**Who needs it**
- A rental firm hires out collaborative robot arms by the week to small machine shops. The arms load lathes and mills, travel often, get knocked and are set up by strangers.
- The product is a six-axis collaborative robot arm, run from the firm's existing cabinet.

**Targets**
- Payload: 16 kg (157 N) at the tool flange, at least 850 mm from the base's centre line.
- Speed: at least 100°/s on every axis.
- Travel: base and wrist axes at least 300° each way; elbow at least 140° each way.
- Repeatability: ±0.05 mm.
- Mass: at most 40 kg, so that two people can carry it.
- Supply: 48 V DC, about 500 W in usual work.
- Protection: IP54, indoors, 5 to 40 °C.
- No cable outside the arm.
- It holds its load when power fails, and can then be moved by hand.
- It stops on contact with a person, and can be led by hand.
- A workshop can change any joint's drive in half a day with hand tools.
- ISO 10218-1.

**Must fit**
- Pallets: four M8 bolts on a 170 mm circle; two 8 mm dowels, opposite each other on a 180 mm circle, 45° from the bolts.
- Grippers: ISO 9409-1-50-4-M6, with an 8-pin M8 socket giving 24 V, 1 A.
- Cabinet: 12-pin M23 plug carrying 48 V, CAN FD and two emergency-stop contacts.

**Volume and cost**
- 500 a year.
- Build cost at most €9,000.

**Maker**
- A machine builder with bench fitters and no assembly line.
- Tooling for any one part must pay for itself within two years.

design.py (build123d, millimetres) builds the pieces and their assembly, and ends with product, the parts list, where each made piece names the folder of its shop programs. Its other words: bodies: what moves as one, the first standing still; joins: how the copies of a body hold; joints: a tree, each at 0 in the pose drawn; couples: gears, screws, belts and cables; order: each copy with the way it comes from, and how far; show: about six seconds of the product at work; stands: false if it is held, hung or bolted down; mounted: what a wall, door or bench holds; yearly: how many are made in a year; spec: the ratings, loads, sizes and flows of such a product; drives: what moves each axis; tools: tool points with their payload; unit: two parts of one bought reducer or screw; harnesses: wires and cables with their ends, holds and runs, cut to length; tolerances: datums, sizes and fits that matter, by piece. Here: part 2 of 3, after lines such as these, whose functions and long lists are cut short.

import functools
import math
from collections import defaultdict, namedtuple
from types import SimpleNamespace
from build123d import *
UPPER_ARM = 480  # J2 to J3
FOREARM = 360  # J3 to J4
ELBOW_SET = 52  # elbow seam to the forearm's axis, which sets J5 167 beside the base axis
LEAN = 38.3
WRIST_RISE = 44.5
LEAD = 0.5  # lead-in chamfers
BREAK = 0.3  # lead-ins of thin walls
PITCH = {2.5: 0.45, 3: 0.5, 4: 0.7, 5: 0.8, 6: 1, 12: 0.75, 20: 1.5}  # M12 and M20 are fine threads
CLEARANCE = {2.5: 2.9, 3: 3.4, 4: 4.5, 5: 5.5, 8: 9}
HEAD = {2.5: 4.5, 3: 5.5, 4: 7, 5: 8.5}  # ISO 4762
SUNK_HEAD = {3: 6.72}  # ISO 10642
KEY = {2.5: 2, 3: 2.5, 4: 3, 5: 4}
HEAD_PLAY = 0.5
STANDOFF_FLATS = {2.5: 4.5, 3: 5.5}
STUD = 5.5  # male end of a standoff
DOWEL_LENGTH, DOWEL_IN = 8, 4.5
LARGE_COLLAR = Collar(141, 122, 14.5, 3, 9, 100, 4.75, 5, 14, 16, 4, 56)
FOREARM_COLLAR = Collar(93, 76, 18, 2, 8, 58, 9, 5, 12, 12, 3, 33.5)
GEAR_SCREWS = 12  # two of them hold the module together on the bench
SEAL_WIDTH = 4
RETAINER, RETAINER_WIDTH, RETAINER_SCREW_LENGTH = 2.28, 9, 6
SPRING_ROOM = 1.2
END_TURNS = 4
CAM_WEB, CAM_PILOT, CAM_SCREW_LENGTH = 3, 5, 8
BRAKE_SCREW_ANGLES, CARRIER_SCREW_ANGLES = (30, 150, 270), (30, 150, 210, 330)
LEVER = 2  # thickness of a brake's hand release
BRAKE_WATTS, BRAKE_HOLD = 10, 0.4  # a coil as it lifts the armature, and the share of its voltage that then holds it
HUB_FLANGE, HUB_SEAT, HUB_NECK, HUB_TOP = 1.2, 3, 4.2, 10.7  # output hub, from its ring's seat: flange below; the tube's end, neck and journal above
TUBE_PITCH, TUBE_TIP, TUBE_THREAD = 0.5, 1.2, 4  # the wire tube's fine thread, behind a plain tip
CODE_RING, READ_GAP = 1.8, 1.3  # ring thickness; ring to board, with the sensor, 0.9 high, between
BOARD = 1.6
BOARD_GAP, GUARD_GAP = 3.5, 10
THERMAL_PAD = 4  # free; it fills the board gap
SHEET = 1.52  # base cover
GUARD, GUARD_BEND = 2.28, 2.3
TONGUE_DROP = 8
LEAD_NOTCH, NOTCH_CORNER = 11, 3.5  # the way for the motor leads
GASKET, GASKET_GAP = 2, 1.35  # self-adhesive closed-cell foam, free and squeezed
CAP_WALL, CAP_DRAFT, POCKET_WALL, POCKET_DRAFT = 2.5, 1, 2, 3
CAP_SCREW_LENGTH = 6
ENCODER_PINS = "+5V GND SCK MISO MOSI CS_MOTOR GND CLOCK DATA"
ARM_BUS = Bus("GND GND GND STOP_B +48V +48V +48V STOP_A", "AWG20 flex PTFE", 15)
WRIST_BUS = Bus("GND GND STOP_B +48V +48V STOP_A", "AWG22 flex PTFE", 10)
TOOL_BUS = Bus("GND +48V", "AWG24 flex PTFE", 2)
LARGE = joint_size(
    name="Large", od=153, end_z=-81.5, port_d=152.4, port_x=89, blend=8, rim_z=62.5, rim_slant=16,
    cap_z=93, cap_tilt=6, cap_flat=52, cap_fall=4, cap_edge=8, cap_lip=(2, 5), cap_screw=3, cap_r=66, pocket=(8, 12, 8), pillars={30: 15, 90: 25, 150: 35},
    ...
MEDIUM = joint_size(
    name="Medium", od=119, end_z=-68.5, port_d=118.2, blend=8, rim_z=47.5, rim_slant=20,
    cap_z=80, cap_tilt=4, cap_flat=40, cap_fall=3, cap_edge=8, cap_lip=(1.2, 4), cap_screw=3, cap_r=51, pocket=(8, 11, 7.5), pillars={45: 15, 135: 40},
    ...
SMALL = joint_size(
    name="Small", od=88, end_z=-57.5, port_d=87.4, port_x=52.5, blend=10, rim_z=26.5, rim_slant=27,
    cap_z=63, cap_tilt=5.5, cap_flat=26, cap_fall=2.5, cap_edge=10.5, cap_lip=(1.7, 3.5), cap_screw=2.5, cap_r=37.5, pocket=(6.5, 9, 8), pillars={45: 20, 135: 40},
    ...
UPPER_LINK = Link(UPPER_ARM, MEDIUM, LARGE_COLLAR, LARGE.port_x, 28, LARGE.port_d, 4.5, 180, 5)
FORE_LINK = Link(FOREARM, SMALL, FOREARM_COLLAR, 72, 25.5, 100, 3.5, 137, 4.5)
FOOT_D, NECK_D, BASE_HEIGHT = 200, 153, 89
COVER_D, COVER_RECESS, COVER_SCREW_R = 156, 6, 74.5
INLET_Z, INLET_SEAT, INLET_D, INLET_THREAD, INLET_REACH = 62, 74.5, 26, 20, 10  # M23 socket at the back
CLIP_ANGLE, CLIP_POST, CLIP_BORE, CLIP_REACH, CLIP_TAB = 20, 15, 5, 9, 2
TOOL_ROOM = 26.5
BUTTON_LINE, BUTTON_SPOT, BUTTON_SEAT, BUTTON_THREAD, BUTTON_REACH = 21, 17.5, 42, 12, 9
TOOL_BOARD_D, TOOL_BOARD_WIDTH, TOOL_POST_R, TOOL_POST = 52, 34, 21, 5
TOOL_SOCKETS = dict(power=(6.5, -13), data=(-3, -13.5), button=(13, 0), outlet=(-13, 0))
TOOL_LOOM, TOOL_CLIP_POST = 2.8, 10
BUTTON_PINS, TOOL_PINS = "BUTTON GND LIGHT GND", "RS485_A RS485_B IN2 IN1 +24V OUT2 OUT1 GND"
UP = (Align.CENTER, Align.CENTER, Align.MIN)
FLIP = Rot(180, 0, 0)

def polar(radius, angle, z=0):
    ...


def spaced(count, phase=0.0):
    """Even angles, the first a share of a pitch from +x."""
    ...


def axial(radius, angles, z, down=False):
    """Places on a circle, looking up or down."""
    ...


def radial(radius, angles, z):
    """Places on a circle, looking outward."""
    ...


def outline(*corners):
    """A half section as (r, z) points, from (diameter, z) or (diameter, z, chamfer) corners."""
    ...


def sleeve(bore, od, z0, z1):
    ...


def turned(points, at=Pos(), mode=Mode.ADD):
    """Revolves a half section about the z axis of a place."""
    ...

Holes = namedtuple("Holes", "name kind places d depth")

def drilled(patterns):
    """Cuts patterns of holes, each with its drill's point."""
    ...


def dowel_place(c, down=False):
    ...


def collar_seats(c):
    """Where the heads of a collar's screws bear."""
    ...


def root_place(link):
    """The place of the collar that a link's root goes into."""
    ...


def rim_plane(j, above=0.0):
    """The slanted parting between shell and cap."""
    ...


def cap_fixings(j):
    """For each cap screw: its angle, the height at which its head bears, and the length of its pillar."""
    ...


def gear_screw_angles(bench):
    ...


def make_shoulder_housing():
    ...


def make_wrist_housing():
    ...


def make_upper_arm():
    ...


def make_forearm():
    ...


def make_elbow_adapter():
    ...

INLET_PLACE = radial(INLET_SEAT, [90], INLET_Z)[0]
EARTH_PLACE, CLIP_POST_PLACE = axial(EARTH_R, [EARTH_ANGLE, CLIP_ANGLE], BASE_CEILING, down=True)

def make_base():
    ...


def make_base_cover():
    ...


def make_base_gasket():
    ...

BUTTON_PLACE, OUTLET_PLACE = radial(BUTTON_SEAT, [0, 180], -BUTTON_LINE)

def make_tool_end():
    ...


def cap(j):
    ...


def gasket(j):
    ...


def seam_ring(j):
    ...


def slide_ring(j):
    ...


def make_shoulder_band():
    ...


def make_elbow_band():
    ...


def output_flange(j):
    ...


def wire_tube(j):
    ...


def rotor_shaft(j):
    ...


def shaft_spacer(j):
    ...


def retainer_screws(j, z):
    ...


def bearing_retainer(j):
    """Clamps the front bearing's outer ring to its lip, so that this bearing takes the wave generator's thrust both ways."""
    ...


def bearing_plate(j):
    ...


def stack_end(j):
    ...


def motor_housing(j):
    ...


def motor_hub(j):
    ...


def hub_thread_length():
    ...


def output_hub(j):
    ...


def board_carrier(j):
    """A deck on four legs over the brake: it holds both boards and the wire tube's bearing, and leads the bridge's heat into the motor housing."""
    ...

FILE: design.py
def guard_outline(j, tongue_end):
    """The guard plate in the flat: a square on the posts, scalloped for the plugs, with a tongue for a cable tie."""
    side = 2 * polar(j.post_r, 45).X + 7
    with BuildSketch() as flat:
        RectangleRounded(side, side, 3.5)
        with PolarLocations(2.5 * j.guard_waist, 4):
            Circle(1.5 * j.guard_waist, mode=Mode.SUBTRACT)
        RectangleRounded(j.tongue_root, 2 * j.tongue_width, 2, align=(Align.MIN, Align.CENTER))
        Rectangle(tongue_end, j.tongue_width, align=(Align.MIN, Align.CENTER))
        Circle(j.grommet[1] / 2, mode=Mode.SUBTRACT)
        with PolarLocations(j.post_r, 4, 45):
            Circle(CLEARANCE[j.small_screw] / 2, mode=Mode.SUBTRACT)
    return flat.sketch


def guard_plate(j):
    bend_x = j.tongue_x - GUARD - GUARD_BEND
    with BuildPart() as plate:
        extrude(guard_outline(j, bend_x), GUARD)
        revolve(plate.faces().sort_by(Axis.X)[-1], Axis((bend_x, 0, -GUARD_BEND), (0, 1, 0)), 90)
        extrude(plate.faces().sort_by(Axis.Z)[0], TONGUE_DROP - GUARD_BEND)
    return plate.part


def drive_outline(j):
    """A round board with a centre hole, notches at which leads and an arm brake's hand release pass, and a flat for the loom."""
    with BuildSketch() as flat:
        Circle(j.board_d / 2)
        with Locations(*axial(j.board_flat + 15, j.board_cuts, 0)):
            RectangleRounded(30, j.post_r, 2, mode=Mode.SUBTRACT)
        with Locations((j.tongue_x, 0)):
            Rectangle(10, j.board_d, align=(Align.MIN, Align.CENTER), mode=Mode.SUBTRACT)
        Circle(j.board_hole / 2, mode=Mode.SUBTRACT)
        with PolarLocations(j.post_r, 4, 45):
            Circle(j.small_screw / 2 + 0.1, mode=Mode.SUBTRACT)
    return flat.sketch


def encoder_outline(j):
    """A ring round the output hub's neck, with two ears, and a flat for its plug."""
    with BuildSketch() as flat:
        Circle(j.encoder_d / 2)
        SlotCenterToCenter(2 * j.ear_r, 8)
        fillet(flat.vertices().filter_by(lambda v: abs(v.X) < j.encoder_d / 2), 1)
        with Locations((0, -j.encoder_flat)):
            Rectangle(j.encoder_d, 10, align=(Align.CENTER, Align.MAX), mode=Mode.SUBTRACT)
        Circle(j.output_ring[0] / 2 + 0.5, mode=Mode.SUBTRACT)
        with PolarLocations(j.ear_r, 2):
            Circle(j.small_screw / 2 + 0.1, mode=Mode.SUBTRACT)
    return flat.sketch


def drive_board(j):
    with BuildPart() as board:
        extrude(drive_outline(j), BOARD)
    return board.part


def encoder_board(j):
    with BuildPart() as board:
        extrude(encoder_outline(j), BOARD)
    return board.part


def tool_board_outline():
    with BuildSketch() as flat:
        Circle(TOOL_BOARD_D / 2)
        Rectangle(TOOL_BOARD_WIDTH, TOOL_BOARD_D + 2, mode=Mode.INTERSECT)
        with PolarLocations(TOOL_POST_R, 2, 90):
            Circle(1.35, mode=Mode.SUBTRACT)
    return flat.sketch


def make_tool_board():
    with BuildPart() as board:
        extrude(tool_board_outline(), BOARD)
    return board.part


# ================================================================ the pieces in each size
def make_large_cap():
    return cap(LARGE)


def make_medium_cap():
    return cap(MEDIUM)


def make_small_cap():
    return cap(SMALL)


def make_large_gasket():
    return gasket(LARGE)


def make_medium_gasket():
    return gasket(MEDIUM)


def make_small_gasket():
    return gasket(SMALL)


def make_large_seam_ring():
    return seam_ring(LARGE)


def make_medium_seam_ring():
    return seam_ring(MEDIUM)


def make_small_seam_ring():
    return seam_ring(SMALL)


def make_large_slide_ring():
    return slide_ring(LARGE)


def make_medium_slide_ring():
    return slide_ring(MEDIUM)


def make_small_slide_ring():
    return slide_ring(SMALL)


def make_large_output_flange():
    return output_flange(LARGE)


def make_medium_output_flange():
    return output_flange(MEDIUM)


def make_small_output_flange():
    return output_flange(SMALL)


def make_large_wire_tube():
    return wire_tube(LARGE)


def make_medium_wire_tube():
    return wire_tube(MEDIUM)


def make_small_wire_tube():
    return wire_tube(SMALL)


def make_large_rotor_shaft():
    return rotor_shaft(LARGE)


def make_medium_rotor_shaft():
    return rotor_shaft(MEDIUM)


def make_small_rotor_shaft():
    return rotor_shaft(SMALL)


def make_large_bearing_plate():
    return bearing_plate(LARGE)


def make_medium_bearing_plate():
    return bearing_plate(MEDIUM)


def make_small_bearing_plate():
    return bearing_plate(SMALL)


def make_large_motor_housing():
    return motor_housing(LARGE)


def make_medium_motor_housing():
    return motor_housing(MEDIUM)


def make_small_motor_housing():
    return motor_housing(SMALL)


def make_large_shaft_spacer():
    return shaft_spacer(LARGE)


def make_medium_shaft_spacer():
    return shaft_spacer(MEDIUM)


def make_small_shaft_spacer():
    return shaft_spacer(SMALL)


def make_large_board_carrier():
    return board_carrier(LARGE)


def make_medium_board_carrier():
    return board_carrier(MEDIUM)


def make_small_board_carrier():
    return board_carrier(SMALL)


def make_arm_bearing_retainer():
    return bearing_retainer(LARGE)


def make_wrist_bearing_retainer():
    return bearing_retainer(SMALL)


def make_arm_motor_hub():
    return motor_hub(LARGE)


def make_wrist_motor_hub():
    return motor_hub(SMALL)


def make_arm_output_hub():
    return output_hub(LARGE)


def make_wrist_output_hub():
    return output_hub(SMALL)


def make_arm_guard_plate():
    return guard_plate(LARGE)


def make_wrist_guard_plate():
    return guard_plate(SMALL)


def make_arm_drive_board():
    return drive_board(LARGE)


def make_wrist_drive_board():
    return drive_board(SMALL)


def make_arm_encoder_board():
    return encoder_board(LARGE)


def make_wrist_encoder_board():
    return encoder_board(SMALL)


# ================================================================ bought parts
FLEX_WALL, FLEX_FLANGE, RACE_GAP = 0.6, 3, 0.6


def flexspline(j):
    od, top, bottom = j.gear_d, j.plate_z, j.plate_z - FLEX_FLANGE
    with BuildPart() as hat:
        turned(outline((j.cup_d, j.gear_z + 0.5), (j.cup_d, bottom), (od, bottom), (od, top, BREAK), (j.spline_d, top, LEAD), (j.spline_d, bottom + FLEX_WALL),
                       (j.cup_d - 2 * FLEX_WALL, bottom + FLEX_WALL), (j.cup_d - 2 * FLEX_WALL, j.gear_z + 0.5)))
        with Locations(*axial(j.gear_r, spaced(GEAR_SCREWS, 0.5), top)):
            Hole(CLEARANCE[j.screw] / 2)
    return hat.part


def roller_track(j, d):
    """The vee of the crossed rollers on a diameter."""
    middle, half = (j.race_z + j.plate_z - FLEX_FLANGE) / 2, j.gear_d / 28
    return [(d, middle - half), (d + 2 * half, middle), (d, middle + half)]


def crossed_roller_outer(j):
    bore, od, top = j.spline_d + RACE_GAP, j.gear_d, j.plate_z - FLEX_FLANGE
    with BuildPart() as ring:
        turned(outline((od, top), (od, j.race_z, BREAK), (bore, j.race_z), *roller_track(j, bore), (bore, top)))
        with Locations(*axial(j.gear_r, spaced(GEAR_SCREWS, 0.5), top)):
            Hole(CLEARANCE[j.screw] / 2)
    return ring.part


def race_holes(j):
    return [Holes("spline screws", "flat", axial(j.spline_r, spaced(j.collar.count), j.race_z, down=True), j.screw, 10)]


def crossed_roller_inner(j):
    od, top = j.spline_d + RACE_GAP - 0.06, j.plate_z - FLEX_FLANGE - 0.5
    with BuildPart() as ring:
        turned(outline((j.cup_d + 2, top), (j.cup_d + 2, j.race_z), (od, j.race_z), *roller_track(j, od), (od, top)))
        drilled(race_holes(j))
    return ring.part


def circular_spline(j):
    with BuildPart() as ring:
        turned(outline((j.cup_d + 0.2, j.gear_z), (j.spline_d, j.gear_z, LEAD), (j.spline_d, j.race_z), (j.cup_d + 0.2, j.race_z)))
        with Locations(*axial(j.spline_r, spaced(j.collar.count), j.race_z)):
            Hole(CLEARANCE[j.screw] / 2)
    return ring.part


def wave_generator(j):
    """The cam with its flexible bearing, and a sleeve on which the lip seal runs."""
    bore, od, nose, back = j.front_bearing[1], j.cup_d - 2 * FLEX_WALL - 0.2, j.gear_z - SEAL_WIDTH + 0.6, j.web_z + CAM_PILOT
    with BuildPart() as cam:
        turned(outline((bore, nose), (j.seal[0], nose, LEAD), (j.seal[0], j.gear_z + 1), (od, j.gear_z + 1), (od, j.web_z + 2), (bore + 6, j.web_z + 2), (bore + 6, back, BREAK),
                       (bore, back, BREAK), (bore, j.web_z), (j.shaft_bore + 1, j.web_z), (j.shaft_bore + 1, j.web_z - CAM_WEB), (bore, j.web_z - CAM_WEB)))
        with Locations(*axial(j.cam_r, spaced(j.cam_count), j.web_z)):
            Hole(CLEARANCE[j.cam_screw] / 2)
    return cam.part


def stator(j):
    z0, z1, od = j.stator_z, j.stator_z + j.stator_length, j.stator_d
    with BuildPart() as winding:
        turned(outline((j.stator_bore + 2, z0, 1), (j.winding_d, z0, 1), (j.winding_d, z0 + END_TURNS), (od, z0 + END_TURNS), (od, stack_end(j), LEAD), (j.winding_d, stack_end(j)),
                       (j.winding_d, z1, 1), (j.stator_bore + 2, z1, 1), (j.stator_bore, stack_end(j)), (j.stator_bore, z0 + END_TURNS)))
    return winding.part


def rotor(j):
    z0, z1 = j.stator_z + END_TURNS - 1, stack_end(j) + 1
    with BuildPart() as magnets:
        turned(outline((j.rotor_seat, z0, LEAD), (j.stator_bore - 1.2, z0), (j.stator_bore - 1.2, z1), (j.rotor_seat, z1)))
    return magnets.part


def brake_disc_sizes(j):
    """Diameter, underside and top of the friction disc."""
    top = j.rear_z + j.brake_length - 1.7
    return 2 * j.brake_r - 7, top - 2.5, top


def brake_field(j):
    (disc, z0, z1), top = brake_disc_sizes(j), j.rear_z + j.brake_length
    with BuildPart() as field:
        turned(outline((j.boss_d, j.rear_z, LEAD), (j.brake_d, j.rear_z, LEAD), (j.brake_d, top, BREAK), (j.boss_d, top), (j.boss_d, z1 + 0.1),
                       (disc + 1, z1 + 0.1), (disc + 1, z0 - 0.1), (j.boss_d, z0 - 0.1)))
        with Locations(*axial(j.brake_r, BRAKE_SCREW_ANGLES, top)):
            Hole(CLEARANCE[j.small_screw] / 2)
        # The hand release leaves by the carrier's rear window and rises above the shell's rim, on the arm joints past deck and board; it passes the seat's bore.
        # With the cap off, a thumb pushes its end toward the axis, by 2 mm at most, and so lifts the armature. It is drawn fast
        with Locations((-j.lever_x, 0, z0 - LEVER)):
            Box(j.lever_x - j.brake_r, j.lever_width, LEVER, align=(Align.MIN, Align.CENTER, Align.MIN))
            Box(LEVER, j.lever_width, top + j.lever_rise - z0 + LEVER, align=(Align.MIN, Align.CENTER, Align.MIN))
    return field.part


def brake_disc(j):
    d, z0, z1 = brake_disc_sizes(j)
    with BuildPart() as disc:
        with BuildSketch(Plane.XY.offset(z0)):
            Circle(d / 2)
        extrude(amount=z1 - z0)
        with BuildSketch(Plane.XY.offset(z0)):
            Circle(j.tail / 2 + 0.05)
            Rectangle(j.flats + 0.1, d, mode=Mode.INTERSECT)
        extrude(amount=z1 - z0, mode=Mode.SUBTRACT)
    return disc.part


def plain_ring(bore, od, width, edge=BREAK):
    with BuildPart() as ring:
        turned(outline((bore, 0, edge), (od, 0, edge), (od, width, edge), (bore, width, edge)))
    return ring.part


def ball_track(d, width):
    return [(d, 0.25 * width), (d - 1.2, 0.4 * width), (d - 1.2, 0.6 * width), (d, 0.75 * width)]


def bearing_inner(size):
    _, bore, od, width = size
    land = bore + 0.32 * (od - bore)
    with BuildPart() as ring:
        turned(outline((bore, 0, BREAK), (land, 0), *ball_track(land, width), (land, width), (bore, width, BREAK)))
    return ring.part


def bearing_outer(size):
    """The outer ring with the balls and seals, which stand back from its faces."""
    _, bore, od, width = size
    inner, land = bore + 0.32 * (od - bore) + 0.06, od - 0.32 * (od - bore)
    with BuildPart() as ring:
        turned(outline((inner, BREAK), (land, BREAK), (land, 0), (od, 0, BREAK), (od, width, BREAK), (land, width), (land, width - BREAK), (inner, width - BREAK),
                       *ball_track(inner, width)[::-1]))
    return ring.part


def wave_spring(j):  # the room that it takes at its working height
    return plain_ring(j.rear_bearing[2] - 4, j.rear_bearing[2] - 0.6, SPRING_ROOM, 0.2)


def lip_seal(j):
    bore, od = j.seal
    with BuildPart() as seal:
        turned(outline((bore + 1, 0), (od, 0, LEAD), (od, SEAL_WIDTH), (od - 2, SEAL_WIDTH), (od - 2, 1), (bore + 2.6, 1), (bore + 1.6, 3.2), (bore - 0.2, 3), (bore - 0.2, 2.6)))
    return seal.part


def thermal_pad(j):
    with BuildPart() as pad:
        Box(*j.thermal_pad[:2], THERMAL_PAD, align=UP)
    return pad.part


def grommet(bore, waist, od):
    with BuildPart() as bush:
        turned(outline((bore, -1.5), (waist + 1.4, -1.5, 0.7), (waist + 1.4, 0), (waist, 0), (waist, GUARD), (od, GUARD),
                       (od, GUARD + 1.5, LEAD), (bore, GUARD + 1.5)))
    return bush.part


def cable_clip(bore, screw):
    with BuildPart() as clip:
        with BuildSketch(Plane.XZ):
            with Locations((-CLIP_REACH, CLIP_TAB / 2)):
                Circle((bore + CLIP_TAB) / 2)
                Rectangle(CLIP_REACH + screw + 1, CLIP_TAB, align=(Align.MIN, Align.CENTER))
                Circle(bore / 2, mode=Mode.SUBTRACT)
        extrude(amount=screw + 1, both=True)
        Hole(CLEARANCE[screw] / 2)
    return clip.part


def hexagon(flats, z, height, mode=Mode.ADD):
    with BuildSketch(Plane.XY.offset(z)) as section:
        RegularPolygon(flats / 2, 6, major_radius=False, rotation=30)
    extrude(section.sketch, height, mode=mode)


def cap_screw(d, length):
    with BuildPart() as screw:
        turned(outline((0, -length), (d, -length, 0.12 * d), (d, 0), (HEAD[d], 0), (HEAD[d], d, 0.1 * d), (0, d)))
        hexagon(KEY[d], d, -0.55 * d, Mode.SUBTRACT)
    return screw.part


def sunk_screw(d, length):
    with BuildPart() as screw:
        turned(outline((0, -length), (d, -length, 0.1 * d), (d, (d - SUNK_HEAD[d]) / 2), (SUNK_HEAD[d], 0), (0, 0)))
        hexagon(KEY[d] - 0.5, 0, -0.4 * d, Mode.SUBTRACT)
    return screw.part


def set_screw():
    with BuildPart() as screw:
        turned(outline((0, -4), (3, -4, 0.36), (3, 0), (0, 0)))
        hexagon(1.5, 0, -1.5, Mode.SUBTRACT)
    return screw.part


def dowel(d):
    with BuildPart() as pin:
        turned(outline((0, 0), (d, 0, BREAK), (d, DOWEL_LENGTH, BREAK), (0, DOWEL_LENGTH)))
    return pin.part


def standoff_holes(d, length):
    return [Holes("thread", "flat", [Pos(0, 0, length)], d, min(length - 0.8, 7))]


def standoff(d, length):
    with BuildPart() as post:
        hexagon(STANDOFF_FLATS[d], 0, length)
        turned(outline((0, -STUD), (d, -STUD, BREAK), (d, 0), (0, 0)))
        drilled(standoff_holes(d, length))
    return post.part


def panel_socket(thread, reach, flange_d, nose_d, nose, pins, pin_r):
    """A round socket that screws into a wall from outside."""
    with BuildPart() as socket:
        turned(outline((0, -reach), (thread, -reach, LEAD), (thread, 0), (flange_d, 0), (flange_d, 2.5, LEAD), (nose_d, 2.5), (nose_d, nose, LEAD),
                       (nose_d - 2, nose), (nose_d - 2, nose - 2), (0, nose - 2)))
        with Locations(*axial(pin_r, spaced(pins), nose - 2)):
            Hole(pin_r / 5, 4)
    return socket.part


def make_base_socket():
    return panel_socket(INLET_THREAD, INLET_REACH, INLET_D, 23, 20, 12, 6)


def make_tool_socket():
    return panel_socket(BUTTON_THREAD, BUTTON_REACH, 14, 8, 8, 8, 2)


def make_button():
    with BuildPart() as button:
        turned(outline((0, -BUTTON_REACH), (BUTTON_THREAD, -BUTTON_REACH, LEAD), (BUTTON_THREAD, 0), (14, 0), (14, 0.8), (11, 2), (8, 2), (8, 1.2),
                       (5, 1.2), (5, 2.2, BREAK), (0, 2.2)))
    return button.part


def make_button_lens():
    with BuildPart() as lens:
        turned(sleeve(5, 8, 1.2, 2))
    return lens.part


# ================================================================ where everything stands
def frame(origin, toward_port, toward_cap):
    return Plane(origin, toward_port, toward_cap).location


X, Y, Z = Vector(1, 0, 0), Vector(0, 1, 0), Vector(0, 0, 1)
ALONG_ARM, ALONG_J5, ALONG_J6 = Z.rotate(Axis.Y, -LEAN), X.rotate(Axis.Y, -WRIST_RISE), X.rotate(Axis.Y, 90 - WRIST_RISE)
WRIST_STEP = SMALL.port_x - SMALL.shoulder_z
AT_J1 = Z * (BASE_HEIGHT - LARGE.shoulder_z)
AT_J2 = AT_J1 - Y * (LARGE.port_x - LARGE.shoulder_z)
AT_J3 = AT_J2 + ALONG_ARM * UPPER_ARM
AT_J4 = AT_J3 + Y * (ELBOW_SET - MEDIUM.shoulder_z) + X * FOREARM
AT_J5 = AT_J4 - Y * WRIST_STEP
AT_J6 = AT_J5 + ALONG_J5 * WRIST_STEP


def axis(name, size, origin, toward_port, toward_cap, output_x, shell_body, output_body):
    out = frame(origin, output_x, toward_cap)
    return SimpleNamespace(name=name, size=size, at=frame(origin, toward_port, toward_cap), out=out, collar=out * Pos(0, 0, size.shoulder_z),
                           body=shell_body, output=output_body, rotor=f"{name} rotor", copy={})


AXES = J1, J2, J3, J4, J5, J6 = (
    axis("base", LARGE, AT_J1, -Y, Z, X, "turret", "foot"),
    axis("shoulder", LARGE, AT_J2, ALONG_ARM, -Y, Z, "upper arm", "turret"),
    axis("elbow", MEDIUM, AT_J3, -ALONG_ARM, -Y, X, "upper arm", "forearm"),
    axis("wrist 1", SMALL, AT_J4, -X, Y, -ALONG_J5, "forearm", "inner wrist"),
    axis("wrist 2", SMALL, AT_J5, Y, -ALONG_J5, -ALONG_J6, "inner wrist", "outer wrist"),
    axis("wrist 3", SMALL, AT_J6, -ALONG_J5, -ALONG_J6, -Y, "outer wrist", "tool"))
CLIP_PLACE = CLIP_POST_PLACE * Pos(0, 0, CLIP_POST)
TOOL_BOARD_PLACE = J6.collar * Pos(0, 0, TOOL_POST - TOOL_ROOM)
TOOL_CLIP_PLACE = TOOL_BOARD_PLACE * axial(TOOL_POST_R, [90], BOARD + TOOL_CLIP_POST)[0]
TOOL_GROMMET = (TOOL_LOOM, *SMALL.grommet[1:])

WHITE, CAP_WHITE, GREY, FOAM = "#eeeeec paint", "#eeeeec plastic", "#8e908e rubber", "#d0d0ce rubber"
pieces, places, bodies, joins = {}, defaultdict(list), defaultdict(list, foot=[]), []


def xyz(v):
    return [round(c, 4) for c in v]


def point(place, *local):
    return xyz((place * Pos(*local)).position)


def way(place, *local):
    return xyz((place * Pos(*(local or Z))).position - place.position)


def made(material, finish, **more):
    return dict(material=material, finish=finish, **more)


def bought(what, material, finish, grams, **more):
    return dict(bought=what, material=material, finish=finish, grams=round(grams, 1), **more)


def thread(d, place, length, male=False, pitch=None):
    return {"male": male, "d": d, "pitch": pitch or PITCH[d], "from": point(place, 0, 0, 0), "to": point(place, 0, 0, -length)}


def threads(patterns):
    return [thread(holes.d, place, holes.depth) for holes in patterns for place in holes.places]


def put(name, place, body, piece):
    """Enters a copy in the parts list, and gives its name."""
    pieces[name] = piece if "bought" in piece else {"folder": name.lower().replace(" ", "_"), **piece}
    places[name].append(place)
    bodies[body].append(f"{name}-{len(places[name])}")
    return bodies[body][-1]


def step(copies, toward=None, travel=40):
    copies = [copies] if isinstance(copies, str) else copies
    return {"put": copies, "from": toward, "travel": travel} if toward else {"put": copies}


def group(name, steps, toward, travel):
    return [{"group": name, "steps": steps}, step(f"@{name}", toward, travel)]


# Every screw, set screw and standoff but the caps' and the earth screw goes in with medium threadlocker, which no join lists
def screws(d, length, at, seats, body, kind="Screw", standard="ISO4762"):
    """Puts screws, and gives their steps: one for each direction."""
    by_way, finish = defaultdict(list), "stainless steel" if length == CAP_SCREW_LENGTH else "blackened steel"
    for seat in seats:
        by_way[tuple(way(at * seat))].append(put(f"{kind} M{d}x{length}", at * seat, body, {"bought": f"{standard} M{d}x{length}", "finish": finish}))
    return [step(copies, list(toward), length + 20) for toward, copies in by_way.items()]


def standoffs(d, length, at, feet, body):
    piece = bought(f"hexagon standoff M{d}x{length}, male-female", "steel", "nickel", 0.13 * length + 0.2,
                   threads=[thread(d, Pos(), STUD, male=True), *threads(standoff_holes(d, length))])
    return step([put(f"Standoff M{d}x{length}", at * foot, body, piece) for foot in feet], way(at), 60)


def collar_screws(c, at, body):
    return screws(c.screw, c.screw_length, at, collar_seats(c), body, "Collar screw")


def spigot_dowel(c, at, body, spigot):
    pin = put(f"Dowel {c.dowel}x{DOWEL_LENGTH}", at * dowel_place(c)[0] * Pos(0, 0, DOWEL_IN - DOWEL_LENGTH), body, {"bought": f"ISO2338 {c.dowel}x{DOWEL_LENGTH}"})
    joins.append([pin, spigot, "press"])
    return step(pin, way(at, 0, 0, -1), 15)

def bearing(size, place, turning, still):
    number, bore, od, width = size
    grams = 0.0042 * (od * od - bore * bore) * width
    what = f"BEARING {number}" if number in ("6803", "6805") else f"sealed ball bearing {number}-2RS {bore}x{od}x{width}"
    return [put(f"Bearing {number} inner ring", place, turning, bought(what, "steel", "steel", 0.35 * grams)),
            put(f"Bearing {number} outer ring", place, still, bought(what, "steel", "steel", 0.65 * grams))]


def drive_train(a):
    """Motor, shaft, bearings, gear and output flange of a module, in the order of their fitting."""
    j, c, n, back, front = a.size, a.copy, a.size.name, way(a.at), way(a.at, 0, 0, -1)
    motor = f"frameless servo motor {j.stator_d}x{j.stator_length}, 48 V, {j.motor_torque[0]} N m rated, {j.motor_torque[1]} N m peak, {j.torque_constant} N m/A rms, with winding thermistor"
    gear = f"strain wave reducer, hat type size {j.gear_size}, {j.ratio}:1, with sealed crossed roller bearing"
    gear_part = lambda share, **more: bought(gear, "steel", "steel", share * j.grams["gear"], **more)
    spline_screw, bench_screw, _ = j.screw_lengths

    c["cup"] = put(f"{n} motor housing", a.at, a.body, made("aluminium 6061-T6", "aluminium"))
    c["stator"] = put(f"{n} stator", a.at, a.body, bought(motor, "steel", "copper", j.grams["stator"]))
    spring = put(f"{j.family} wave spring", a.at * Pos(0, 0, j.spring_z), a.body,
                 bought(f"wave spring for a {j.rear_bearing[2]} mm bore, 2.4 free, {SPRING_ROOM} fitted", "spring steel", "blackened steel", 1))
    shaft = put(f"{n} rotor shaft", a.at, a.rotor, made("alloy steel 42CrMo4", "blackened steel"))
    c["rotor"] = put(f"{n} rotor", a.at, a.rotor, bought(motor, "steel", "nickel", j.grams["rotor"]))
    front_bearing = bearing(j.front_bearing, a.at * Pos(0, 0, j.front_z), a.rotor, a.body)
    rear_bearing = bearing(j.rear_bearing, a.at * Pos(0, 0, j.wall_z), a.rotor, a.body)
    retainer = put(f"{j.family} bearing retainer", a.at * Pos(0, 0, j.retainer_z), a.body, made("structural steel S355", "zinc steel"))
    spacer = put(f"{n} shaft spacer", a.at, a.rotor, made("steel C45", "blackened steel"))
    plate = put(f"{n} bearing plate", a.at, a.body, made("aluminium 6061-T6", "aluminium"))
    c["flexspline"] = put(f"{n} flexspline", a.at, a.body, gear_part(0.09))
    c["spline"] = put(f"{n} circular spline", a.out, a.output, gear_part(0.16))
    c["cam"] = put(f"{n} wave generator", a.at, a.rotor, gear_part(0.13))
    races = [put(f"{n} crossed roller outer ring", a.at, a.body, gear_part(0.37)),
             put(f"{n} crossed roller inner ring", a.out, a.output, gear_part(0.25, threads=threads(race_holes(j))))]
    flange = put(f"{n} output flange", a.out, a.output, made("aluminium 7075-T6", "aluminium"))
    tube_thread = thread(j.tube[1], Pos(0, 0, j.code_z + HUB_SEAT - TUBE_TIP), TUBE_THREAD, male=True, pitch=TUBE_PITCH)
    c["tube"] = put(f"{n} wire tube", a.out, a.output, made("aluminium 6061-T6", "aluminium", threads=[tube_thread]))
    seal = put(f"{j.family} lip seal", a.out * Pos(0, 0, j.gear_z - SEAL_WIDTH), a.output,
               bought(f"shaft seal {j.seal[0]}x{j.seal[1]}x{SEAL_WIDTH} NBR", "rubber NBR", "black rubber", 3))
    c["shaft"] = shaft
    joins.extend([[c["stator"], c["cup"], "glue"], [c["rotor"], shaft, "glue"], [front_bearing[0], shaft, "press"], [rear_bearing[0], shaft, "press"],
                  [c["tube"], flange, "press"], [seal, flange, "press"]])
    shield = [step(plate), step(front_bearing, back, 20), step(retainer, back, 20),
              *screws(3, RETAINER_SCREW_LENGTH, a.at, retainer_screws(j, j.retainer_z + RETAINER), a.body, "Retainer screw", "ISO10642")]
    return [step(c["cup"]), step(c["stator"], front, 60), step(spring, front, 70),
            *group(f"{a.name} shaft", [step(shaft), step(c["rotor"], back, 80), step(rear_bearing, back, 50), *group(f"{a.name} bearing plate", shield, front, 50)], front, 100),
            step(spacer, front), step([c["flexspline"], *races, c["spline"], c["cam"]], front, 60),
            *screws(j.cam_screw, CAM_SCREW_LENGTH, a.at, axial(j.cam_r, spaced(j.cam_count), j.web_z - CAM_WEB, down=True), a.rotor),
            *screws(j.screw, bench_screw, a.at, axial(j.gear_r, gear_screw_angles(True), j.race_z, down=True), a.body),
            *group(f"{a.name} output", [step(flange), step(c["tube"], front, 150), step(seal, back, 150), spigot_dowel(j.collar, a.collar, a.output, flange)], front, 150),
            *screws(j.screw, spline_screw, a.out, axial(j.spline_r, spaced(j.collar.count), j.face_z + j.screw + HEAD_PLAY, down=True), a.output)]


def rear_stack(a):
    """Brake, encoders, carrier, boards and guard plate of a module, in the order of their fitting."""
    j, c, f, back, front = a.size, a.copy, a.size.family, way(a.at), way(a.at, 0, 0, -1)
    brake = f"spring-applied brake {j.brake_d}x{j.brake_length} with hand release, {j.brake_torque} N m, coil 48 V {BRAKE_WATTS} W to lift, {BRAKE_WATTS * BRAKE_HOLD ** 2:.1f} W to hold"
    code_ring = lambda size, sensor: bought(f"magnetic encoder ring {size[0]}x{size[1]}x{CODE_RING}, nonius, {sensor.pairs} pairs of {sensor.pole} mm poles",
                                            "ferrite", "black", size[1] / 10)
    pad_length, pad_width, pad_y = j.thermal_pad

    c["brake"] = put(f"{j.name} brake", a.at, a.body, bought(brake, "steel", "zinc steel", 0.92 * j.grams["brake"]))
    disc = put(f"{j.name} brake disc", a.at, a.rotor, bought(brake, "steel", "blackened steel", 0.08 * j.grams["brake"]))
    hub = put(f"{f} motor hub", a.at * Pos(0, 0, j.tail_z), a.rotor, made("aluminium 6061-T6", "aluminium"))
    grub = put("Set screw M3x4", a.at * radial(j.flats / 2 + 4, [0], j.tail_z - 3)[0], a.rotor, {"bought": "ISO4026 M3x4"})
    motor_ring = put(f"{f} motor encoder ring", a.at * Pos(0, 0, j.code_z), a.rotor, code_ring(j.motor_ring, j.motor_sensor))
    hub_thread = thread(j.tube[1], Pos(0, 0, -HUB_FLANGE) * FLIP, hub_thread_length(), pitch=TUBE_PITCH)
    tube_hub = put(f"{f} output hub", a.out * Pos(0, 0, j.code_z), a.output, made("aluminium 6061-T6", "aluminium", threads=[hub_thread]))
    output_ring = put(f"{f} output encoder ring", a.out * Pos(0, 0, j.code_z), a.output, code_ring(j.output_ring, j.output_sensor))
    carrier = put(f"{j.name} board carrier", a.at, a.body, made("aluminium 6061-T6", "aluminium"))
    steady = bearing(j.tube_bearing, a.at * Pos(0, 0, j.steady_z), a.output, a.body)
    pad = put(f"{f} thermal pad", a.at * Pos(0, pad_y, j.deck_z), a.body,
              bought(f"soft thermal pad {pad_length}x{pad_width}x{THERMAL_PAD}, 5 W/mK, self-adhesive", "silicone", "#8fa3b8 rubber", 0.003 * pad_length * pad_width * THERMAL_PAD))
    c["encoder"] = put(f"{f} encoder board", a.at * Pos(0, 0, j.encoder_z), a.body, made("FR4", "green"))
    c["drive"] = put(f"{f} drive board", a.at * Pos(0, 0, j.drive_z), a.body, made("FR4", "green"))
    c["guard"] = put(f"{f} guard plate", a.at * Pos(0, 0, j.guard_z), a.body, made("structural steel S355", "zinc steel"))
    joins.extend([[motor_ring, hub, "glue"], [output_ring, tube_hub, "glue"], [steady[1], carrier, "press"], [pad, carrier, "glue"]])
    deck = [step(carrier), step(steady, front, 50), step(c["encoder"], front, 50),
            *screws(j.small_screw, CAP_SCREW_LENGTH, a.at, axial(j.ear_r, spaced(2), j.encoder_z, down=True), a.body)]
    return [step([c["brake"], disc], back, 60),
            *screws(j.small_screw, j.brake_screw_length, a.at, axial(j.brake_r, BRAKE_SCREW_ANGLES, j.rear_z + j.brake_length), a.body),
            step(hub, back), step(grub, way(a.at, 1, 0, 0)), step(motor_ring, back), step(tube_hub, back), step(output_ring, back),
            *group(f"{a.name} carrier", deck, back, 60),
            *screws(j.small_screw, j.carrier_screw_length, a.at, axial(j.post_r, CARRIER_SCREW_ANGLES, j.step_z - j.carrier_grip + j.carrier_screw_length), a.body),
            step(pad, back), step(c["drive"], back), standoffs(j.small_screw, GUARD_GAP, a.at, axial(j.post_r, spaced(4, 0.5), j.drive_z + BOARD), a.body), step(c["guard"], back),
            *screws(j.small_screw, CAP_SCREW_LENGTH, a.at, axial(j.post_r, spaced(4, 0.5), j.guard_z + GUARD), a.body)]


def filled_shell(a, name):
    """A shell with its module and the pillars for its cap."""
    j = a.size
    a.copy["shell"] = put(name, a.at, a.body, made("aluminium A356", WHITE))
    return [step(a.copy["shell"]), *group(f"{a.name} module", drive_train(a) + rear_stack(a), way(a.at, 0, 0, -1), 180),
            *screws(j.screw, j.screw_lengths[2], a.at, axial(j.gear_r, gear_screw_angles(False), j.race_z, down=True), a.body),
            *[standoffs(j.cap_screw, pillar, a.at, axial(j.cap_r, [angle, -angle], seat - POCKET_WALL - pillar), a.body)
              for angle, seat, pillar in cap_fixings(j) if angle > 0]]


def closing(a):
    """The grommet round a joint's loom, the rings over its seam, and its cap."""
    j, back = a.size, way(a.at)
    name, (bore, waist, _) = ("Tool grommet", TOOL_GROMMET) if a is J6 else (f"{j.family} grommet", j.grommet)
    a.copy["grommet"] = put(name, a.at * Pos(0, 0, j.guard_z), a.body, bought(f"split strain relief grommet {bore}x{waist}", "rubber", "black rubber", 0.5))
    slide = put(f"{j.name} slide ring", a.collar, a.output, made("PTFE", "white plastic", flexible=True))
    seam = put(f"{j.name} seam ring", a.at * Pos(0, 0, j.end_z) * FLIP, a.body, made("rubber NBR", GREY))
    seal = put(f"{j.name} gasket", a.at * rim_plane(j).location, a.body, made("foam", FOAM))
    lid = put(f"{j.name} cap", a.at, a.body, made("PC-ABS", CAP_WHITE))
    joins.append([seal, a.copy["shell"], "glue"])
    # Seam rings and bands are closed: each waits stretched on the shell beside it and is rolled into its seat here
    return [step(a.copy["grommet"], back, 15), {"put": [slide], "in_place": "opened"}, {"put": [seam], "in_place": "opened"}, step(seal, back, 80), step(lid, back, 80),
            *screws(j.cap_screw, CAP_SCREW_LENGTH, a.at, [Pos(polar(j.cap_r, angle, seat)) for angle, seat, _ in cap_fixings(j)], a.body)]


def foot_steps():
    base = put("Base", Pos(), "foot", made("aluminium 6061-T6", "#8a8a86 anodised aluminium"))
    socket = put("Base socket", INLET_PLACE, "foot", bought("sealed M23 panel socket, 12 pins, 8 A a pin, thread M20x1.5", "brass", "nickel", 60,
                                                            threads=[thread(INLET_THREAD, Pos(), INLET_REACH, male=True)]))
    return [step(base), step(socket, way(INLET_PLACE)), standoffs(3, CLIP_POST, CLIP_POST_PLACE, [Pos()], "foot")]


def foot_closing():
    """The earth screw, the clip round the loom, and the cover."""
    under = Pos(0, 0, COVER_RECESS - SHEET)
    clip = put("Cable clip", CLIP_PLACE, "foot", bought("P-clip for 5 mm, nylon", "PA6", "black plastic", 0.4))
    seal = put("Base gasket", Pos(0, 0, COVER_RECESS + GASKET_GAP - GASKET), "foot", made("foam", FOAM))
    cover = put("Base cover", under, "foot", made("aluminium 5052-H32", "aluminium"))
    joins.append([seal, "Base-1", "glue"])
    return [*screws(4, 5, EARTH_PLACE, [Pos(0, 0, 0.8)], "foot"), step(clip, way(CLIP_PLACE)), *screws(3, 8, CLIP_PLACE, [Pos(0, 0, CLIP_TAB)], "foot"),
            step(seal, [0, 0, -1]), step(cover, [0, 0, -1]), *screws(3, 8, under, axial(COVER_SCREW_R, spaced(4), 0, down=True), "foot")]


def tool_steps():
    at, stem = J6.collar, [thread(BUTTON_THREAD, Pos(), BUTTON_REACH, male=True)]
    switch = "sealed push button with 3 V ring light, 0.2 A, thread M12x0.75"
    body = put("Tool end", at, "tool", made("aluminium 6061-T6", "#a0a09c anodised aluminium"))
    button = [put("Button", at * BUTTON_PLACE, "tool", bought(switch, "stainless steel", "stainless steel", 7, threads=stem)),
              put("Button lens", at * BUTTON_PLACE, "tool", bought(switch, "PC", "#d8f2ff plastic", 0.1))]
    socket = put("Tool socket", at * OUTLET_PLACE, "tool", bought("sealed M8 panel socket, 8 pins, 1.5 A, thread M12x0.75", "brass", "nickel", 8, threads=stem))
    board = put("Tool board", TOOL_BOARD_PLACE, "tool", made("FR4", "green"))
    clip = put("Tool cable clip", TOOL_CLIP_PLACE, "tool", bought("P-clip for 3 mm, nylon", "PA6", "black plastic", 0.3))
    return [step(body), step(button, way(at * BUTTON_PLACE)), step(socket, way(at * OUTLET_PLACE)),
            standoffs(2.5, TOOL_POST, at, axial(TOOL_POST_R, [90, 270], -TOOL_ROOM), "tool"), step(board, way(at)),
            *screws(2.5, 5, TOOL_BOARD_PLACE, axial(TOOL_POST_R, [270], BOARD), "tool"),
            standoffs(2.5, TOOL_CLIP_POST, TOOL_BOARD_PLACE, axial(TOOL_POST_R, [90], BOARD), "tool"), step(clip, way(at)),
            *screws(2.5, 5, TOOL_CLIP_PLACE, [Pos(0, 0, CLIP_TAB)], "tool")]


def arm_steps():
    """The arm is built upward from the base, collar over flange, and closed last."""
    fasten = lambda a: collar_screws(a.size.collar, a.collar, a.output)
    upper_root, fore_root = J3.at * root_place(UPPER_LINK), J4.at * root_place(FORE_LINK)
    steps = foot_steps()
    for a in (J1, J2):
        steps += group(f"{a.name} joint", filled_shell(a, "Shoulder housing"), way(a.at), 40) + fasten(a) + (foot_closing() if a is J1 else [])
    upper = filled_shell(J3, "Upper arm") + [spigot_dowel(LARGE_COLLAR, upper_root, J3.body, "Upper arm-1")]
    steps += group("upper arm", upper, way(upper_root), 40) + collar_screws(LARGE_COLLAR, upper_root, J3.body)
    adapter = put("Elbow adapter", J3.collar, J4.body, made("aluminium A356", WHITE))
    fore = [*filled_shell(J4, "Forearm"), spigot_dowel(FOREARM_COLLAR, fore_root, J4.body, "Forearm-1"),
            step(adapter, way(fore_root, 0, 0, -1)), *collar_screws(FOREARM_COLLAR, fore_root, J4.body)]
    steps += group("forearm", fore, way(J3.at, 0, 0, -1), 40) + fasten(J3)
    for before, a in ((J4, J5), (J5, J6)):
        steps += group(f"{a.name} joint", filled_shell(a, "Wrist housing"), way(before.at, 0, 0, -1), 30) + fasten(before)
    steps += group("tool end", tool_steps(), way(J6.at, 0, 0, -1), 30) + fasten(J6)
    for a in AXES:
        steps += closing(a)
    for name, root, body in (("Shoulder band", upper_root, J3.body), ("Elbow band", fore_root, J4.body)):
        steps.append({"put": [put(name, root, body, made("rubber NBR", GREY))], "in_place": "opened"})
    return steps


order = arm_steps()


# ================================================================ wiring
# Supply: 48 V DC from the cabinet through the base socket, 10.5 A in usual work; the controller keeps it to 15 A, and 24 A for a second.
#   The cabinet holds the slow 15 A fuse and, on the arm's side of it, the braking resistor, which takes over at 52 V. No stop opens this rail.
#   Each drive board has a clamp diode (77 V at most; its chips bear 80 V), and either of its processors stops the bridge at 55 V.
# Stop: the two contacts of the cabinet's stop each feed one 48 V line behind a 2 A fuse. STOP_A is the only supply of the six brake coils (1.25 A at most)
#   and wakes the gate drivers; STOP_B opens the bridges' inputs and the brakes' switches. Either alone removes the torque and closes the brakes.
#   Logic and encoders stay on through a stop, and each encoder board keeps its joint's turn and zero in its memory.
# 48 V, the stop lines and CAN FD pass from drive board to drive board in seven looms. The wrist hangs behind a 10 A fuse on the elbow's board,
#   and the tool behind a 2 A fuse on the last wrist's (J8). Each pole is several fine wires, which bear the twist that one thick wire would not.
# Each drive board makes 5 V for its encoder board and 3.3 V for each processor; its bridge feeds its motor (J5; 17.2, 11 and 5.2 A rated),
#   its brake switch the brake (J6; 48 V 0.2 A), and it reads both encoders (J7) and the winding's thermistor (J9).
#   A brake gets the full voltage for 0.2 s, and is then chopped to 40% at 20 kHz (83 mA, 1.6 W), which warms a sealed wrist by 4 K.
# The tool board makes 24 V 1.5 A for the tool socket (J6), switches it off above 1.8 A, and reads and lights the button (J5).
def harness(name, after, ends, holds, runs, wires):
    """runs: from, free length, points on the way, to, and a cover or None."""
    return {"name": name, "after": after, "ends": ends, "holds": holds, "wires": wires,
            "runs": [{"via": [start, length, *points, end], **({"cover": cover} if cover else {})} for start, length, points, end, cover in runs]}


def over(a, x, y, rise=0):
    """A point in the room over a drive board's plugs."""
    return point(a.at, x, y, a.size.guard_z + a.size.loop + rise)


def loom_end(a, side, tag, fused=False):
    """The plugs and the hold of a loom at a drive board, on its tube side or its port side."""
    j, tube = a.size, side == "tube"
    power, power_ref = ("outlet", "J8") if fused else (f"{side}_power", "J2" if tube else "J1")
    x = 0 if tube else j.tongue_x + 2
    # The tie is only looped on at the bench, and drawn tight once the loom is in
    hold = ({"by": a.copy["grommet"], "at": point(a.at, 0, 0, j.guard_z + GUARD / 2), "after": a.copy["grommet"]} if tube else
            {"tie": a.copy["guard"], "at": point(a.at, x, 0, j.guard_z - 4.5), "after": a.copy["guard"]})
    ends = {f"{tag}_{kind}": {"board": a.copy["drive"], "ref": ref, "keyed": "by reach; both sockets are on one bus"}
            for kind, ref in zip(("power", "data"), (power_ref, "J4" if tube else "J3"))}
    if tube and j is SMALL and not fused:  # this housing is wider than the wire tube: its crimped contacts are clicked in after threading
        ends[f"{tag}_power"]["fitted_in_place"] = True
    runs = [(tag, j.tails[socket], [over(a, (x + j.sockets[socket][0]) / 2, j.sockets[socket][1] / 2, rise)], f"{tag}_{kind}", cover)
            for kind, socket, rise, cover in (("power", power, 0, None), ("data", f"{side}_data", -3 if tube else -7, "twisted"))]
    return ends, {tag: {**hold, "along": way(a.at)}}, runs


def down_the_tube(a):
    return [point(a.at, 0, 0, a.size.code_z), point(a.at, 0, 0, a.size.face_z + 3)]


def out_of_the_port(a):
    return [point(a.at, x, 0, z) for x, z in a.size.port_way]


SIGNAL_WIRE, CAN_WIRE = "AWG26 flex PTFE", "AWG28 flex PTFE twisted pair"


def bus_wires(bus, power="a_power", data=("a_data.1", "a_data.2"), fused=False):
    """The CAN wires are twisted as a pair, at a lay of 12 mm, from plug to plug; the others lie loose beside them in the braid."""
    pins = bus.pins.split()
    share = bus.amps / pins.count("GND")
    kinds = {"+48V": (f"{bus.wire} red", share), "GND": (f"{bus.wire} black", share), "STOP_A": (f"{SIGNAL_WIRE} orange", 1.25), "STOP_B": (f"{SIGNAL_WIRE} violet", 0.01)}
    return [*[["FUSED>+48V" if fused and net == "+48V" else net, f"{power}.{k}", f"b_power.{k}", *kinds[net]] for k, net in enumerate(pins, 1)],
            ["CAN_H", data[0], "b_data.1", f"{CAN_WIRE} white", 0.05], ["CAN_L", data[1], "b_data.2", f"{CAN_WIRE} blue", 0.05]]


def loom(name, after, first, second, middle, bus, holds=None):
    return harness(name, after, first[0] | second[0], first[1] | second[1] | (holds or {}), first[2] + middle + second[2],
                   bus_wires(bus, fused=first[0]["a_power"]["ref"] == "J8"))


def taped(reach, bore=MEDIUM.port_d - 2 * UPPER_LINK.wall):
    """A hold on the upper arm's inner wall, at a reach from the shoulder's axis."""
    return {"by": "tape", "on": "Upper arm-1", "at": point(J3.at, UPPER_ARM - reach, 0, bore / 2 - 3), "along": xyz(ALONG_ARM), "after": "Upper arm-1"}


def base_loom():
    ends, holds, runs = loom_end(J1, "tube", "b")
    ends |= {"inlet": {"on": "Base socket-1", "by": "lead", "at": point(INLET_PLACE, 0, 0, -INLET_REACH), "out": way(INLET_PLACE, 0, 0, -1)},
             "earth": {"on": "Base-1", "by": "ring M4", "at": point(EARTH_PLACE, 0, 0, 0), "out": way(EARTH_PLACE, -1, 0, 0), "row": way(EARTH_PLACE)}}
    holds["clip"] = {"by": "Cable clip-1", "at": point(CLIP_PLACE, -CLIP_REACH, 0, CLIP_TAB / 2), "along": way(CLIP_PLACE, 0, 1, 0), "after": "Cable clip-1"}
    runs += [("inlet", 74, [[22, 44, 61]], "clip", "braid"), ("clip", 315, [[48, -18, 46], [22, -18, 32], [2, -3, 52], *down_the_tube(J1)[::-1]], "b", "braid"),
             ("inlet", 60, [[-12, 38, 66]], "earth", None)]
    return harness("Base loom", "@base joint", ends, holds, runs,
                   bus_wires(ARM_BUS, "inlet", ("inlet.10", "inlet.11")) + [["PE", "inlet.9", "earth.1", "AWG16 silicone green-yellow"]])


def tool_loom():
    """Plugged to the tool board and clipped on the bench, and led up the tube as the tool end goes on."""
    ends = {f"b_{kind}": {"board": "Tool board-1", "ref": ref, "after": "Tool board-1"} for kind, ref in (("power", "J1"), ("data", "J3"))}
    clip = {"b": {"by": "Tool cable clip-1", "at": point(TOOL_CLIP_PLACE, -CLIP_REACH, 0, CLIP_TAB / 2), "along": way(TOOL_CLIP_PLACE, 0, 1, 0), "after": "Tool cable clip-1"}}
    runs = [("b", length, [point(TOOL_BOARD_PLACE, 9, 7, 13), point(TOOL_BOARD_PLACE, TOOL_SOCKETS[kind][0], -8, 15)], f"b_{kind}", cover)
            for kind, length, cover in (("power", 36, None), ("data", 45, "twisted"))]
    loop = [point(TOOL_BOARD_PLACE, -5, 0, 13), point(TOOL_BOARD_PLACE, -9, 7, 13)]
    return loom("Tool loom", "@tool end", loom_end(J6, "tube", "a", fused=True), (ends, clip, runs), [("a", 150, down_the_tube(J6) + loop, "b", "braid")], TOOL_BUS)


def leads(name, after, start, board, ref, length, points, nets, size, amps, colours):
    """A unit's own wires, which get their plug once the unit is in, or a short cable."""
    return harness(name, after, {"a": start, "b": {"board": board, "ref": ref, "fitted_in_place": "on" in start}}, {}, [("a", length, points, "b", None)],
                   [[net, f"a.{k}", f"b.{k}", f"{size} {colour}", amps] for k, (net, colour) in enumerate(zip(nets.split(), colours.split()), 1)])


def module_leads(a):
    j, c, title = a.size, a.copy, a.name.capitalize()
    stator_r, edge, (brake_x, brake_y), (encoder_x, encoder_y) = j.stator_d / 2 - 2, j.board_flat + 2.5, j.sockets["brake"], j.sockets["encoder"]
    motor = {"on": c["stator"], "by": "lead", "at": point(a.at, 0, stator_r, stack_end(j)), "out": way(a.at), "row": way(a.at, 1, 0, 0)}
    sensor = {**motor, "at": point(a.at, LEAD_NOTCH / 2 - 1, stator_r, stack_end(j)), "row": way(a.at, 0, 1, 0)}
    sensor_x, sensor_y = j.sockets["thermistor"]
    coil = Rot(0, 0, -80) * Pos(j.brake_d / 2, 0, j.rear_z + 5)
    brake = {"on": c["brake"], "by": "lead", "at": point(a.at * coil, 0, 0, 0), "out": way(a.at * coil, 0.6, -0.8, 0), "row": way(a.at)}
    # The motor leads go on once the module is through its seat: the arm's enter a terminal block from the side, the wrist's a plug from above.
    rise = [point(a.at, 0, max(edge + 8, stator_r), j.drive_z - 3)] if j.family == "Arm" else [point(a.at, 0, edge, j.drive_z), over(a, 0, (edge + j.sockets["motor"][1]) / 2)]
    return [leads(f"{title} motor leads", f"@{a.name} module", motor, c["drive"], "J5", j.lead_lengths[0], rise, "U V W", j.motor_wire, j.motor_amps, "yellow green blue"),
            leads(f"{title} thermistor leads", c["guard"], sensor, c["drive"], "J9", j.lead_lengths[3],
                  [point(a.at, j.window / 3, edge, j.drive_z), over(a, sensor_x, (edge + sensor_y) / 2, -8)], "T_WINDING GND", "AWG30 PTFE", 0.01, "white white"),
            leads(f"{title} brake leads", c["guard"], brake, c["drive"], "J6", j.lead_lengths[1],
                  [point(a.at, brake_x, -edge, j.drive_z), over(a, brake_x, (brake_y - edge) / 2, -6)], "STOP_A BRAKE", "AWG26 PTFE", 0.2, "red black"),
            leads(f"{title} encoder cable", c["guard"], {"board": c["encoder"], "ref": "J1"}, c["drive"], "J7", j.lead_lengths[2],
                  [point(a.at, encoder_x, -edge, j.drive_z + 2), over(a, encoder_x, (encoder_y - edge) / 2, -8)],
                  ENCODER_PINS, "AWG30 PTFE", 0.15, "red black white grey violet orange brown yellow green")]


def tool_leads():
    behind = lambda name, place: {"on": name, "by": "lead", "at": point(J6.collar * place, 0, 0, -BUTTON_REACH), "out": way(J6.collar * place, 0, 0, -1)}
    arch = lambda side: [point(TOOL_BOARD_PLACE, 24 * side, 0, 7), point(TOOL_BOARD_PLACE, 18.5 * side, 0, 15)]
    return [leads("Button leads", "Tool board-1", behind("Button-1", BUTTON_PLACE), "Tool board-1", "J5", 33, arch(1), BUTTON_PINS, "AWG30 PTFE", 0.02, "white black red blue"),
            leads("Tool socket leads", "Tool board-1", behind("Tool socket-1", OUTLET_PLACE), "Tool board-1", "J6", 31, arch(-1), TOOL_PINS, "AWG26 PTFE", 1.5,
                  "white brown green yellow grey pink blue red")]


harnesses = [
    base_loom(),
    loom("Shoulder loom", "@shoulder joint", loom_end(J1, "port", "a"), loom_end(J2, "tube", "b"),
         [("a", 250, out_of_the_port(J1) + down_the_tube(J2)[::-1], "b", "braid")], ARM_BUS),
    loom("Upper arm loom", "@upper arm", loom_end(J2, "port", "a"), loom_end(J3, "port", "b"),
         [("a", 90, out_of_the_port(J2)[:1], "root", "braid"), ("root", 130, [], "wall", "braid"), ("wall", 144, [], "head", "braid"),
          ("head", 108, out_of_the_port(J3)[:1], "b", "braid")], ARM_BUS,
         # taped into the loose tube, and led into the shoulder as the arm goes on
         {"root": taped(UPPER_LINK.start + 8, LARGE_COLLAR.throat), "wall": taped(220), "head": taped(360)}),
    loom("Forearm loom", "@forearm", loom_end(J3, "tube", "a", fused=True), loom_end(J4, "port", "b"),
         [("a", 540, [*down_the_tube(J3), point(J3.collar, 15, 0, -40), point(J3.collar, 70, 0, -ELBOW_SET), *out_of_the_port(J4)[::-1]], "b", "braid")],
         WRIST_BUS._replace(wire=ARM_BUS.wire)),
    loom("Inner wrist loom", "@wrist 2 joint", loom_end(J4, "tube", "a"), loom_end(J5, "port", "b"),
         [("a", 183, down_the_tube(J4) + out_of_the_port(J5)[::-1], "b", "braid")], WRIST_BUS),
    loom("Outer wrist loom", "@wrist 3 joint", loom_end(J5, "tube", "a"), loom_end(J6, "port", "b"),
         [("a", 183, down_the_tube(J5) + out_of_the_port(J6)[::-1], "b", "braid")], WRIST_BUS),
    tool_loom(), *tool_leads(), *[lead for a in AXES for lead in module_leads(a)]]


def copies(name, piece):
    return [place * piece for place in places[name]]


if __name__ == "__main__":
    assembly = Compound(children=[
        *copies("Arm bearing retainer", make_arm_bearing_retainer()),  # Arm bearing retainer
        *copies("Arm drive board", make_arm_drive_board()),  # Arm drive board
        *copies("Arm encoder board", make_arm_encoder_board()),  # Arm encoder board
        *copies("Arm guard plate", make_arm_guard_plate()),  # Arm guard plate
        *copies("Arm motor hub", make_arm_motor_hub()),  # Arm motor hub
        *copies("Arm output hub", make_arm_output_hub()),  # Arm output hub
        *copies("Base", make_base()),  # Base
        *copies("Base cover", make_base_cover()),  # Base cover
        *copies("Base gasket", make_base_gasket()),  # Base gasket
        *copies("Elbow adapter", make_elbow_adapter()),  # Elbow adapter
        *copies("Elbow band", make_elbow_band()),  # Elbow band
        *copies("Forearm", make_forearm()),  # Forearm
        *copies("Large bearing plate", make_large_bearing_plate()),  # Large bearing plate
        *copies("Large board carrier", make_large_board_carrier()),  # Large board carrier
        *copies("Large cap", make_large_cap()),  # Large cap
        *copies("Large gasket", make_large_gasket()),  # Large gasket
        *copies("Large motor housing", make_large_motor_housing()),  # Large motor housing
        *copies("Large output flange", make_large_output_flange()),  # Large output flange
        *copies("Large rotor shaft", make_large_rotor_shaft()),  # Large rotor shaft
        *copies("Large seam ring", make_large_seam_ring()),  # Large seam ring
        *copies("Large shaft spacer", make_large_shaft_spacer()),  # Large shaft spacer
        *copies("Large slide ring", make_large_slide_ring()),  # Large slide ring
        *copies("Large wire tube", make_large_wire_tube()),  # Large wire tube
        *copies("Medium bearing plate", make_medium_bearing_plate()),  # Medium bearing plate
        *copies("Medium board carrier", make_medium_board_carrier()),  # Medium board carrier
        *copies("Medium cap", make_medium_cap()),  # Medium cap
        *copies("Medium gasket", make_medium_gasket()),  # Medium gasket
        *copies("Medium motor housing", make_medium_motor_housing()),  # Medium motor housing
        *copies("Medium output flange", make_medium_output_flange()),  # Medium output flange
        *copies("Medium rotor shaft", make_medium_rotor_shaft()),  # Medium rotor shaft
        *copies("Medium seam ring", make_medium_seam_ring()),  # Medium seam ring
        *copies("Medium shaft spacer", make_medium_shaft_spacer()),  # Medium shaft spacer
        *copies("Medium slide ring", make_medium_slide_ring()),  # Medium slide ring
        *copies("Medium wire tube", make_medium_wire_tube()),  # Medium wire tube
        *copies("Shoulder band", make_shoulder_band()),  # Shoulder band
        *copies("Shoulder housing", make_shoulder_housing()),  # Shoulder housing
        *copies("Small bearing plate", make_small_bearing_plate()),  # Small bearing plate
        *copies("Small board carrier", make_small_board_carrier()),  # Small board carrier
        *copies("Small cap", make_small_cap()),  # Small cap
        *copies("Small gasket", make_small_gasket()),  # Small gasket
        *copies("Small motor housing", make_small_motor_housing()),  # Small motor housing
        *copies("Small output flange", make_small_output_flange()),  # Small output flange
        *copies("Small rotor shaft", make_small_rotor_shaft()),  # Small rotor shaft
        *copies("Small seam ring", make_small_seam_ring()),  # Small seam ring
        *copies("Small shaft spacer", make_small_shaft_spacer()),  # Small shaft spacer
        *copies("Small slide ring", make_small_slide_ring()),  # Small slide ring
        *copies("Small wire tube", make_small_wire_tube()),  # Small wire tube
        *copies("Tool board", make_tool_board()),  # Tool board
        *copies("Tool end", make_tool_end()),  # Tool end
        *copies("Upper arm", make_upper_arm()),  # Upper arm
        *copies("Wrist bearing retainer", make_wrist_bearing_retainer()),  # Wrist bearing retainer
        *copies("Wrist drive board", make_wrist_drive_board()),  # Wrist drive board
        *copies("Wrist encoder board", make_wrist_encoder_board()),  # Wrist encoder board
        *copies("Wrist guard plate", make_wrist_guard_plate()),  # Wrist guard plate
        *copies("Wrist housing", make_wrist_housing()),  # Wrist housing
        *copies("Wrist motor hub", make_wrist_motor_hub()),  # Wrist motor hub
        *copies("Wrist output hub", make_wrist_output_hub()),  # Wrist output hub
        *copies("Arm grommet", grommet(*LARGE.grommet)),  # Arm grommet
        *copies("Arm lip seal", lip_seal(LARGE)),  # Arm lip seal
        *copies("Arm motor encoder ring", plain_ring(*LARGE.motor_ring, CODE_RING)),  # Arm motor encoder ring
        *copies("Arm output encoder ring", plain_ring(*LARGE.output_ring, CODE_RING)),  # Arm output encoder ring
        *copies("Arm thermal pad", thermal_pad(LARGE)),  # Arm thermal pad
        *copies("Arm wave spring", wave_spring(LARGE)),  # Arm wave spring
        *copies("Base socket", make_base_socket()),  # Base socket
        *copies("Bearing 6701 inner ring", bearing_inner(SMALL.tube_bearing)),  # Bearing 6701 inner ring
        *copies("Bearing 6701 outer ring", bearing_outer(SMALL.tube_bearing)),  # Bearing 6701 outer ring
        *copies("Bearing 6703 inner ring", bearing_inner(LARGE.tube_bearing)),  # Bearing 6703 inner ring
        *copies("Bearing 6703 outer ring", bearing_outer(LARGE.tube_bearing)),  # Bearing 6703 outer ring
        *copies("Bearing 6803 inner ring", bearing_inner(SMALL.rear_bearing)),  # Bearing 6803 inner ring
        *copies("Bearing 6803 outer ring", bearing_outer(SMALL.rear_bearing)),  # Bearing 6803 outer ring
        *copies("Bearing 6805 inner ring", bearing_inner(SMALL.front_bearing)),  # Bearing 6805 inner ring
        *copies("Bearing 6805 outer ring", bearing_outer(SMALL.front_bearing)),  # Bearing 6805 outer ring
        *copies("Bearing 6807 inner ring", bearing_inner(LARGE.front_bearing)),  # Bearing 6807 inner ring
        *copies("Bearing 6807 outer ring", bearing_outer(LARGE.front_bearing)),  # Bearing 6807 outer ring
        *copies("Button", make_button()),  # Button
        *copies("Button lens", make_button_lens()),  # Button lens
        *copies("Cable clip", cable_clip(CLIP_BORE, 3)),  # Cable clip

        *copies("Large brake", brake_field(LARGE)),  # Large brake
        *copies("Large brake disc", brake_disc(LARGE)),  # Large brake disc
        *copies("Large circular spline", circular_spline(LARGE)),  # Large circular spline
        *copies("Large crossed roller inner ring", crossed_roller_inner(LARGE)),  # Large crossed roller inner ring
        *copies("Large crossed roller outer ring", crossed_roller_outer(LARGE)),  # Large crossed roller outer ring
        *copies("Large flexspline", flexspline(LARGE)),  # Large flexspline
        *copies("Large rotor", rotor(LARGE)),  # Large rotor
        *copies("Large stator", stator(LARGE)),  # Large stator
        *copies("Large wave generator", wave_generator(LARGE)),  # Large wave generator
        *copies("Medium brake", brake_field(MEDIUM)),  # Medium brake
        *copies("Medium brake disc", brake_disc(MEDIUM)),  # Medium brake disc
        *copies("Medium circular spline", circular_spline(MEDIUM)),  # Medium circular spline
        *copies("Medium crossed roller inner ring", crossed_roller_inner(MEDIUM)),  # Medium crossed roller inner ring
        *copies("Medium crossed roller outer ring", crossed_roller_outer(MEDIUM)),  # Medium crossed roller outer ring
        *copies("Medium flexspline", flexspline(MEDIUM)),  # Medium flexspline
        *copies("Medium rotor", rotor(MEDIUM)),  # Medium rotor
        *copies("Medium stator", stator(MEDIUM)),  # Medium stator
        *copies("Medium wave generator", wave_generator(MEDIUM)),  # Medium wave generator
        *copies("Small brake", brake_field(SMALL)),  # Small brake
        *copies("Small brake disc", brake_disc(SMALL)),  # Small brake disc
        *copies("Small circular spline", circular_spline(SMALL)),  # Small circular spline
        *copies("Small crossed roller inner ring", crossed_roller_inner(SMALL)),  # Small crossed roller inner ring
        *copies("Small crossed roller outer ring", crossed_roller_outer(SMALL)),  # Small crossed roller outer ring
        *copies("Small flexspline", flexspline(SMALL)),  # Small flexspline
        *copies("Small rotor", rotor(SMALL)),  # Small rotor
        *copies("Small stator", stator(SMALL)),  # Small stator
        *copies("Small wave generator", wave_generator(SMALL)),  # Small wave generator
        *copies("Tool cable clip", cable_clip(TOOL_LOOM, 2.5)),  # Tool cable clip
        *copies("Tool grommet", grommet(*TOOL_GROMMET)),  # Tool grommet
        *copies("Tool socket", make_tool_socket()),  # Tool socket
        *copies("Wrist grommet", grommet(*SMALL.grommet)),  # Wrist grommet
        *copies("Wrist lip seal", lip_seal(SMALL)),  # Wrist lip seal
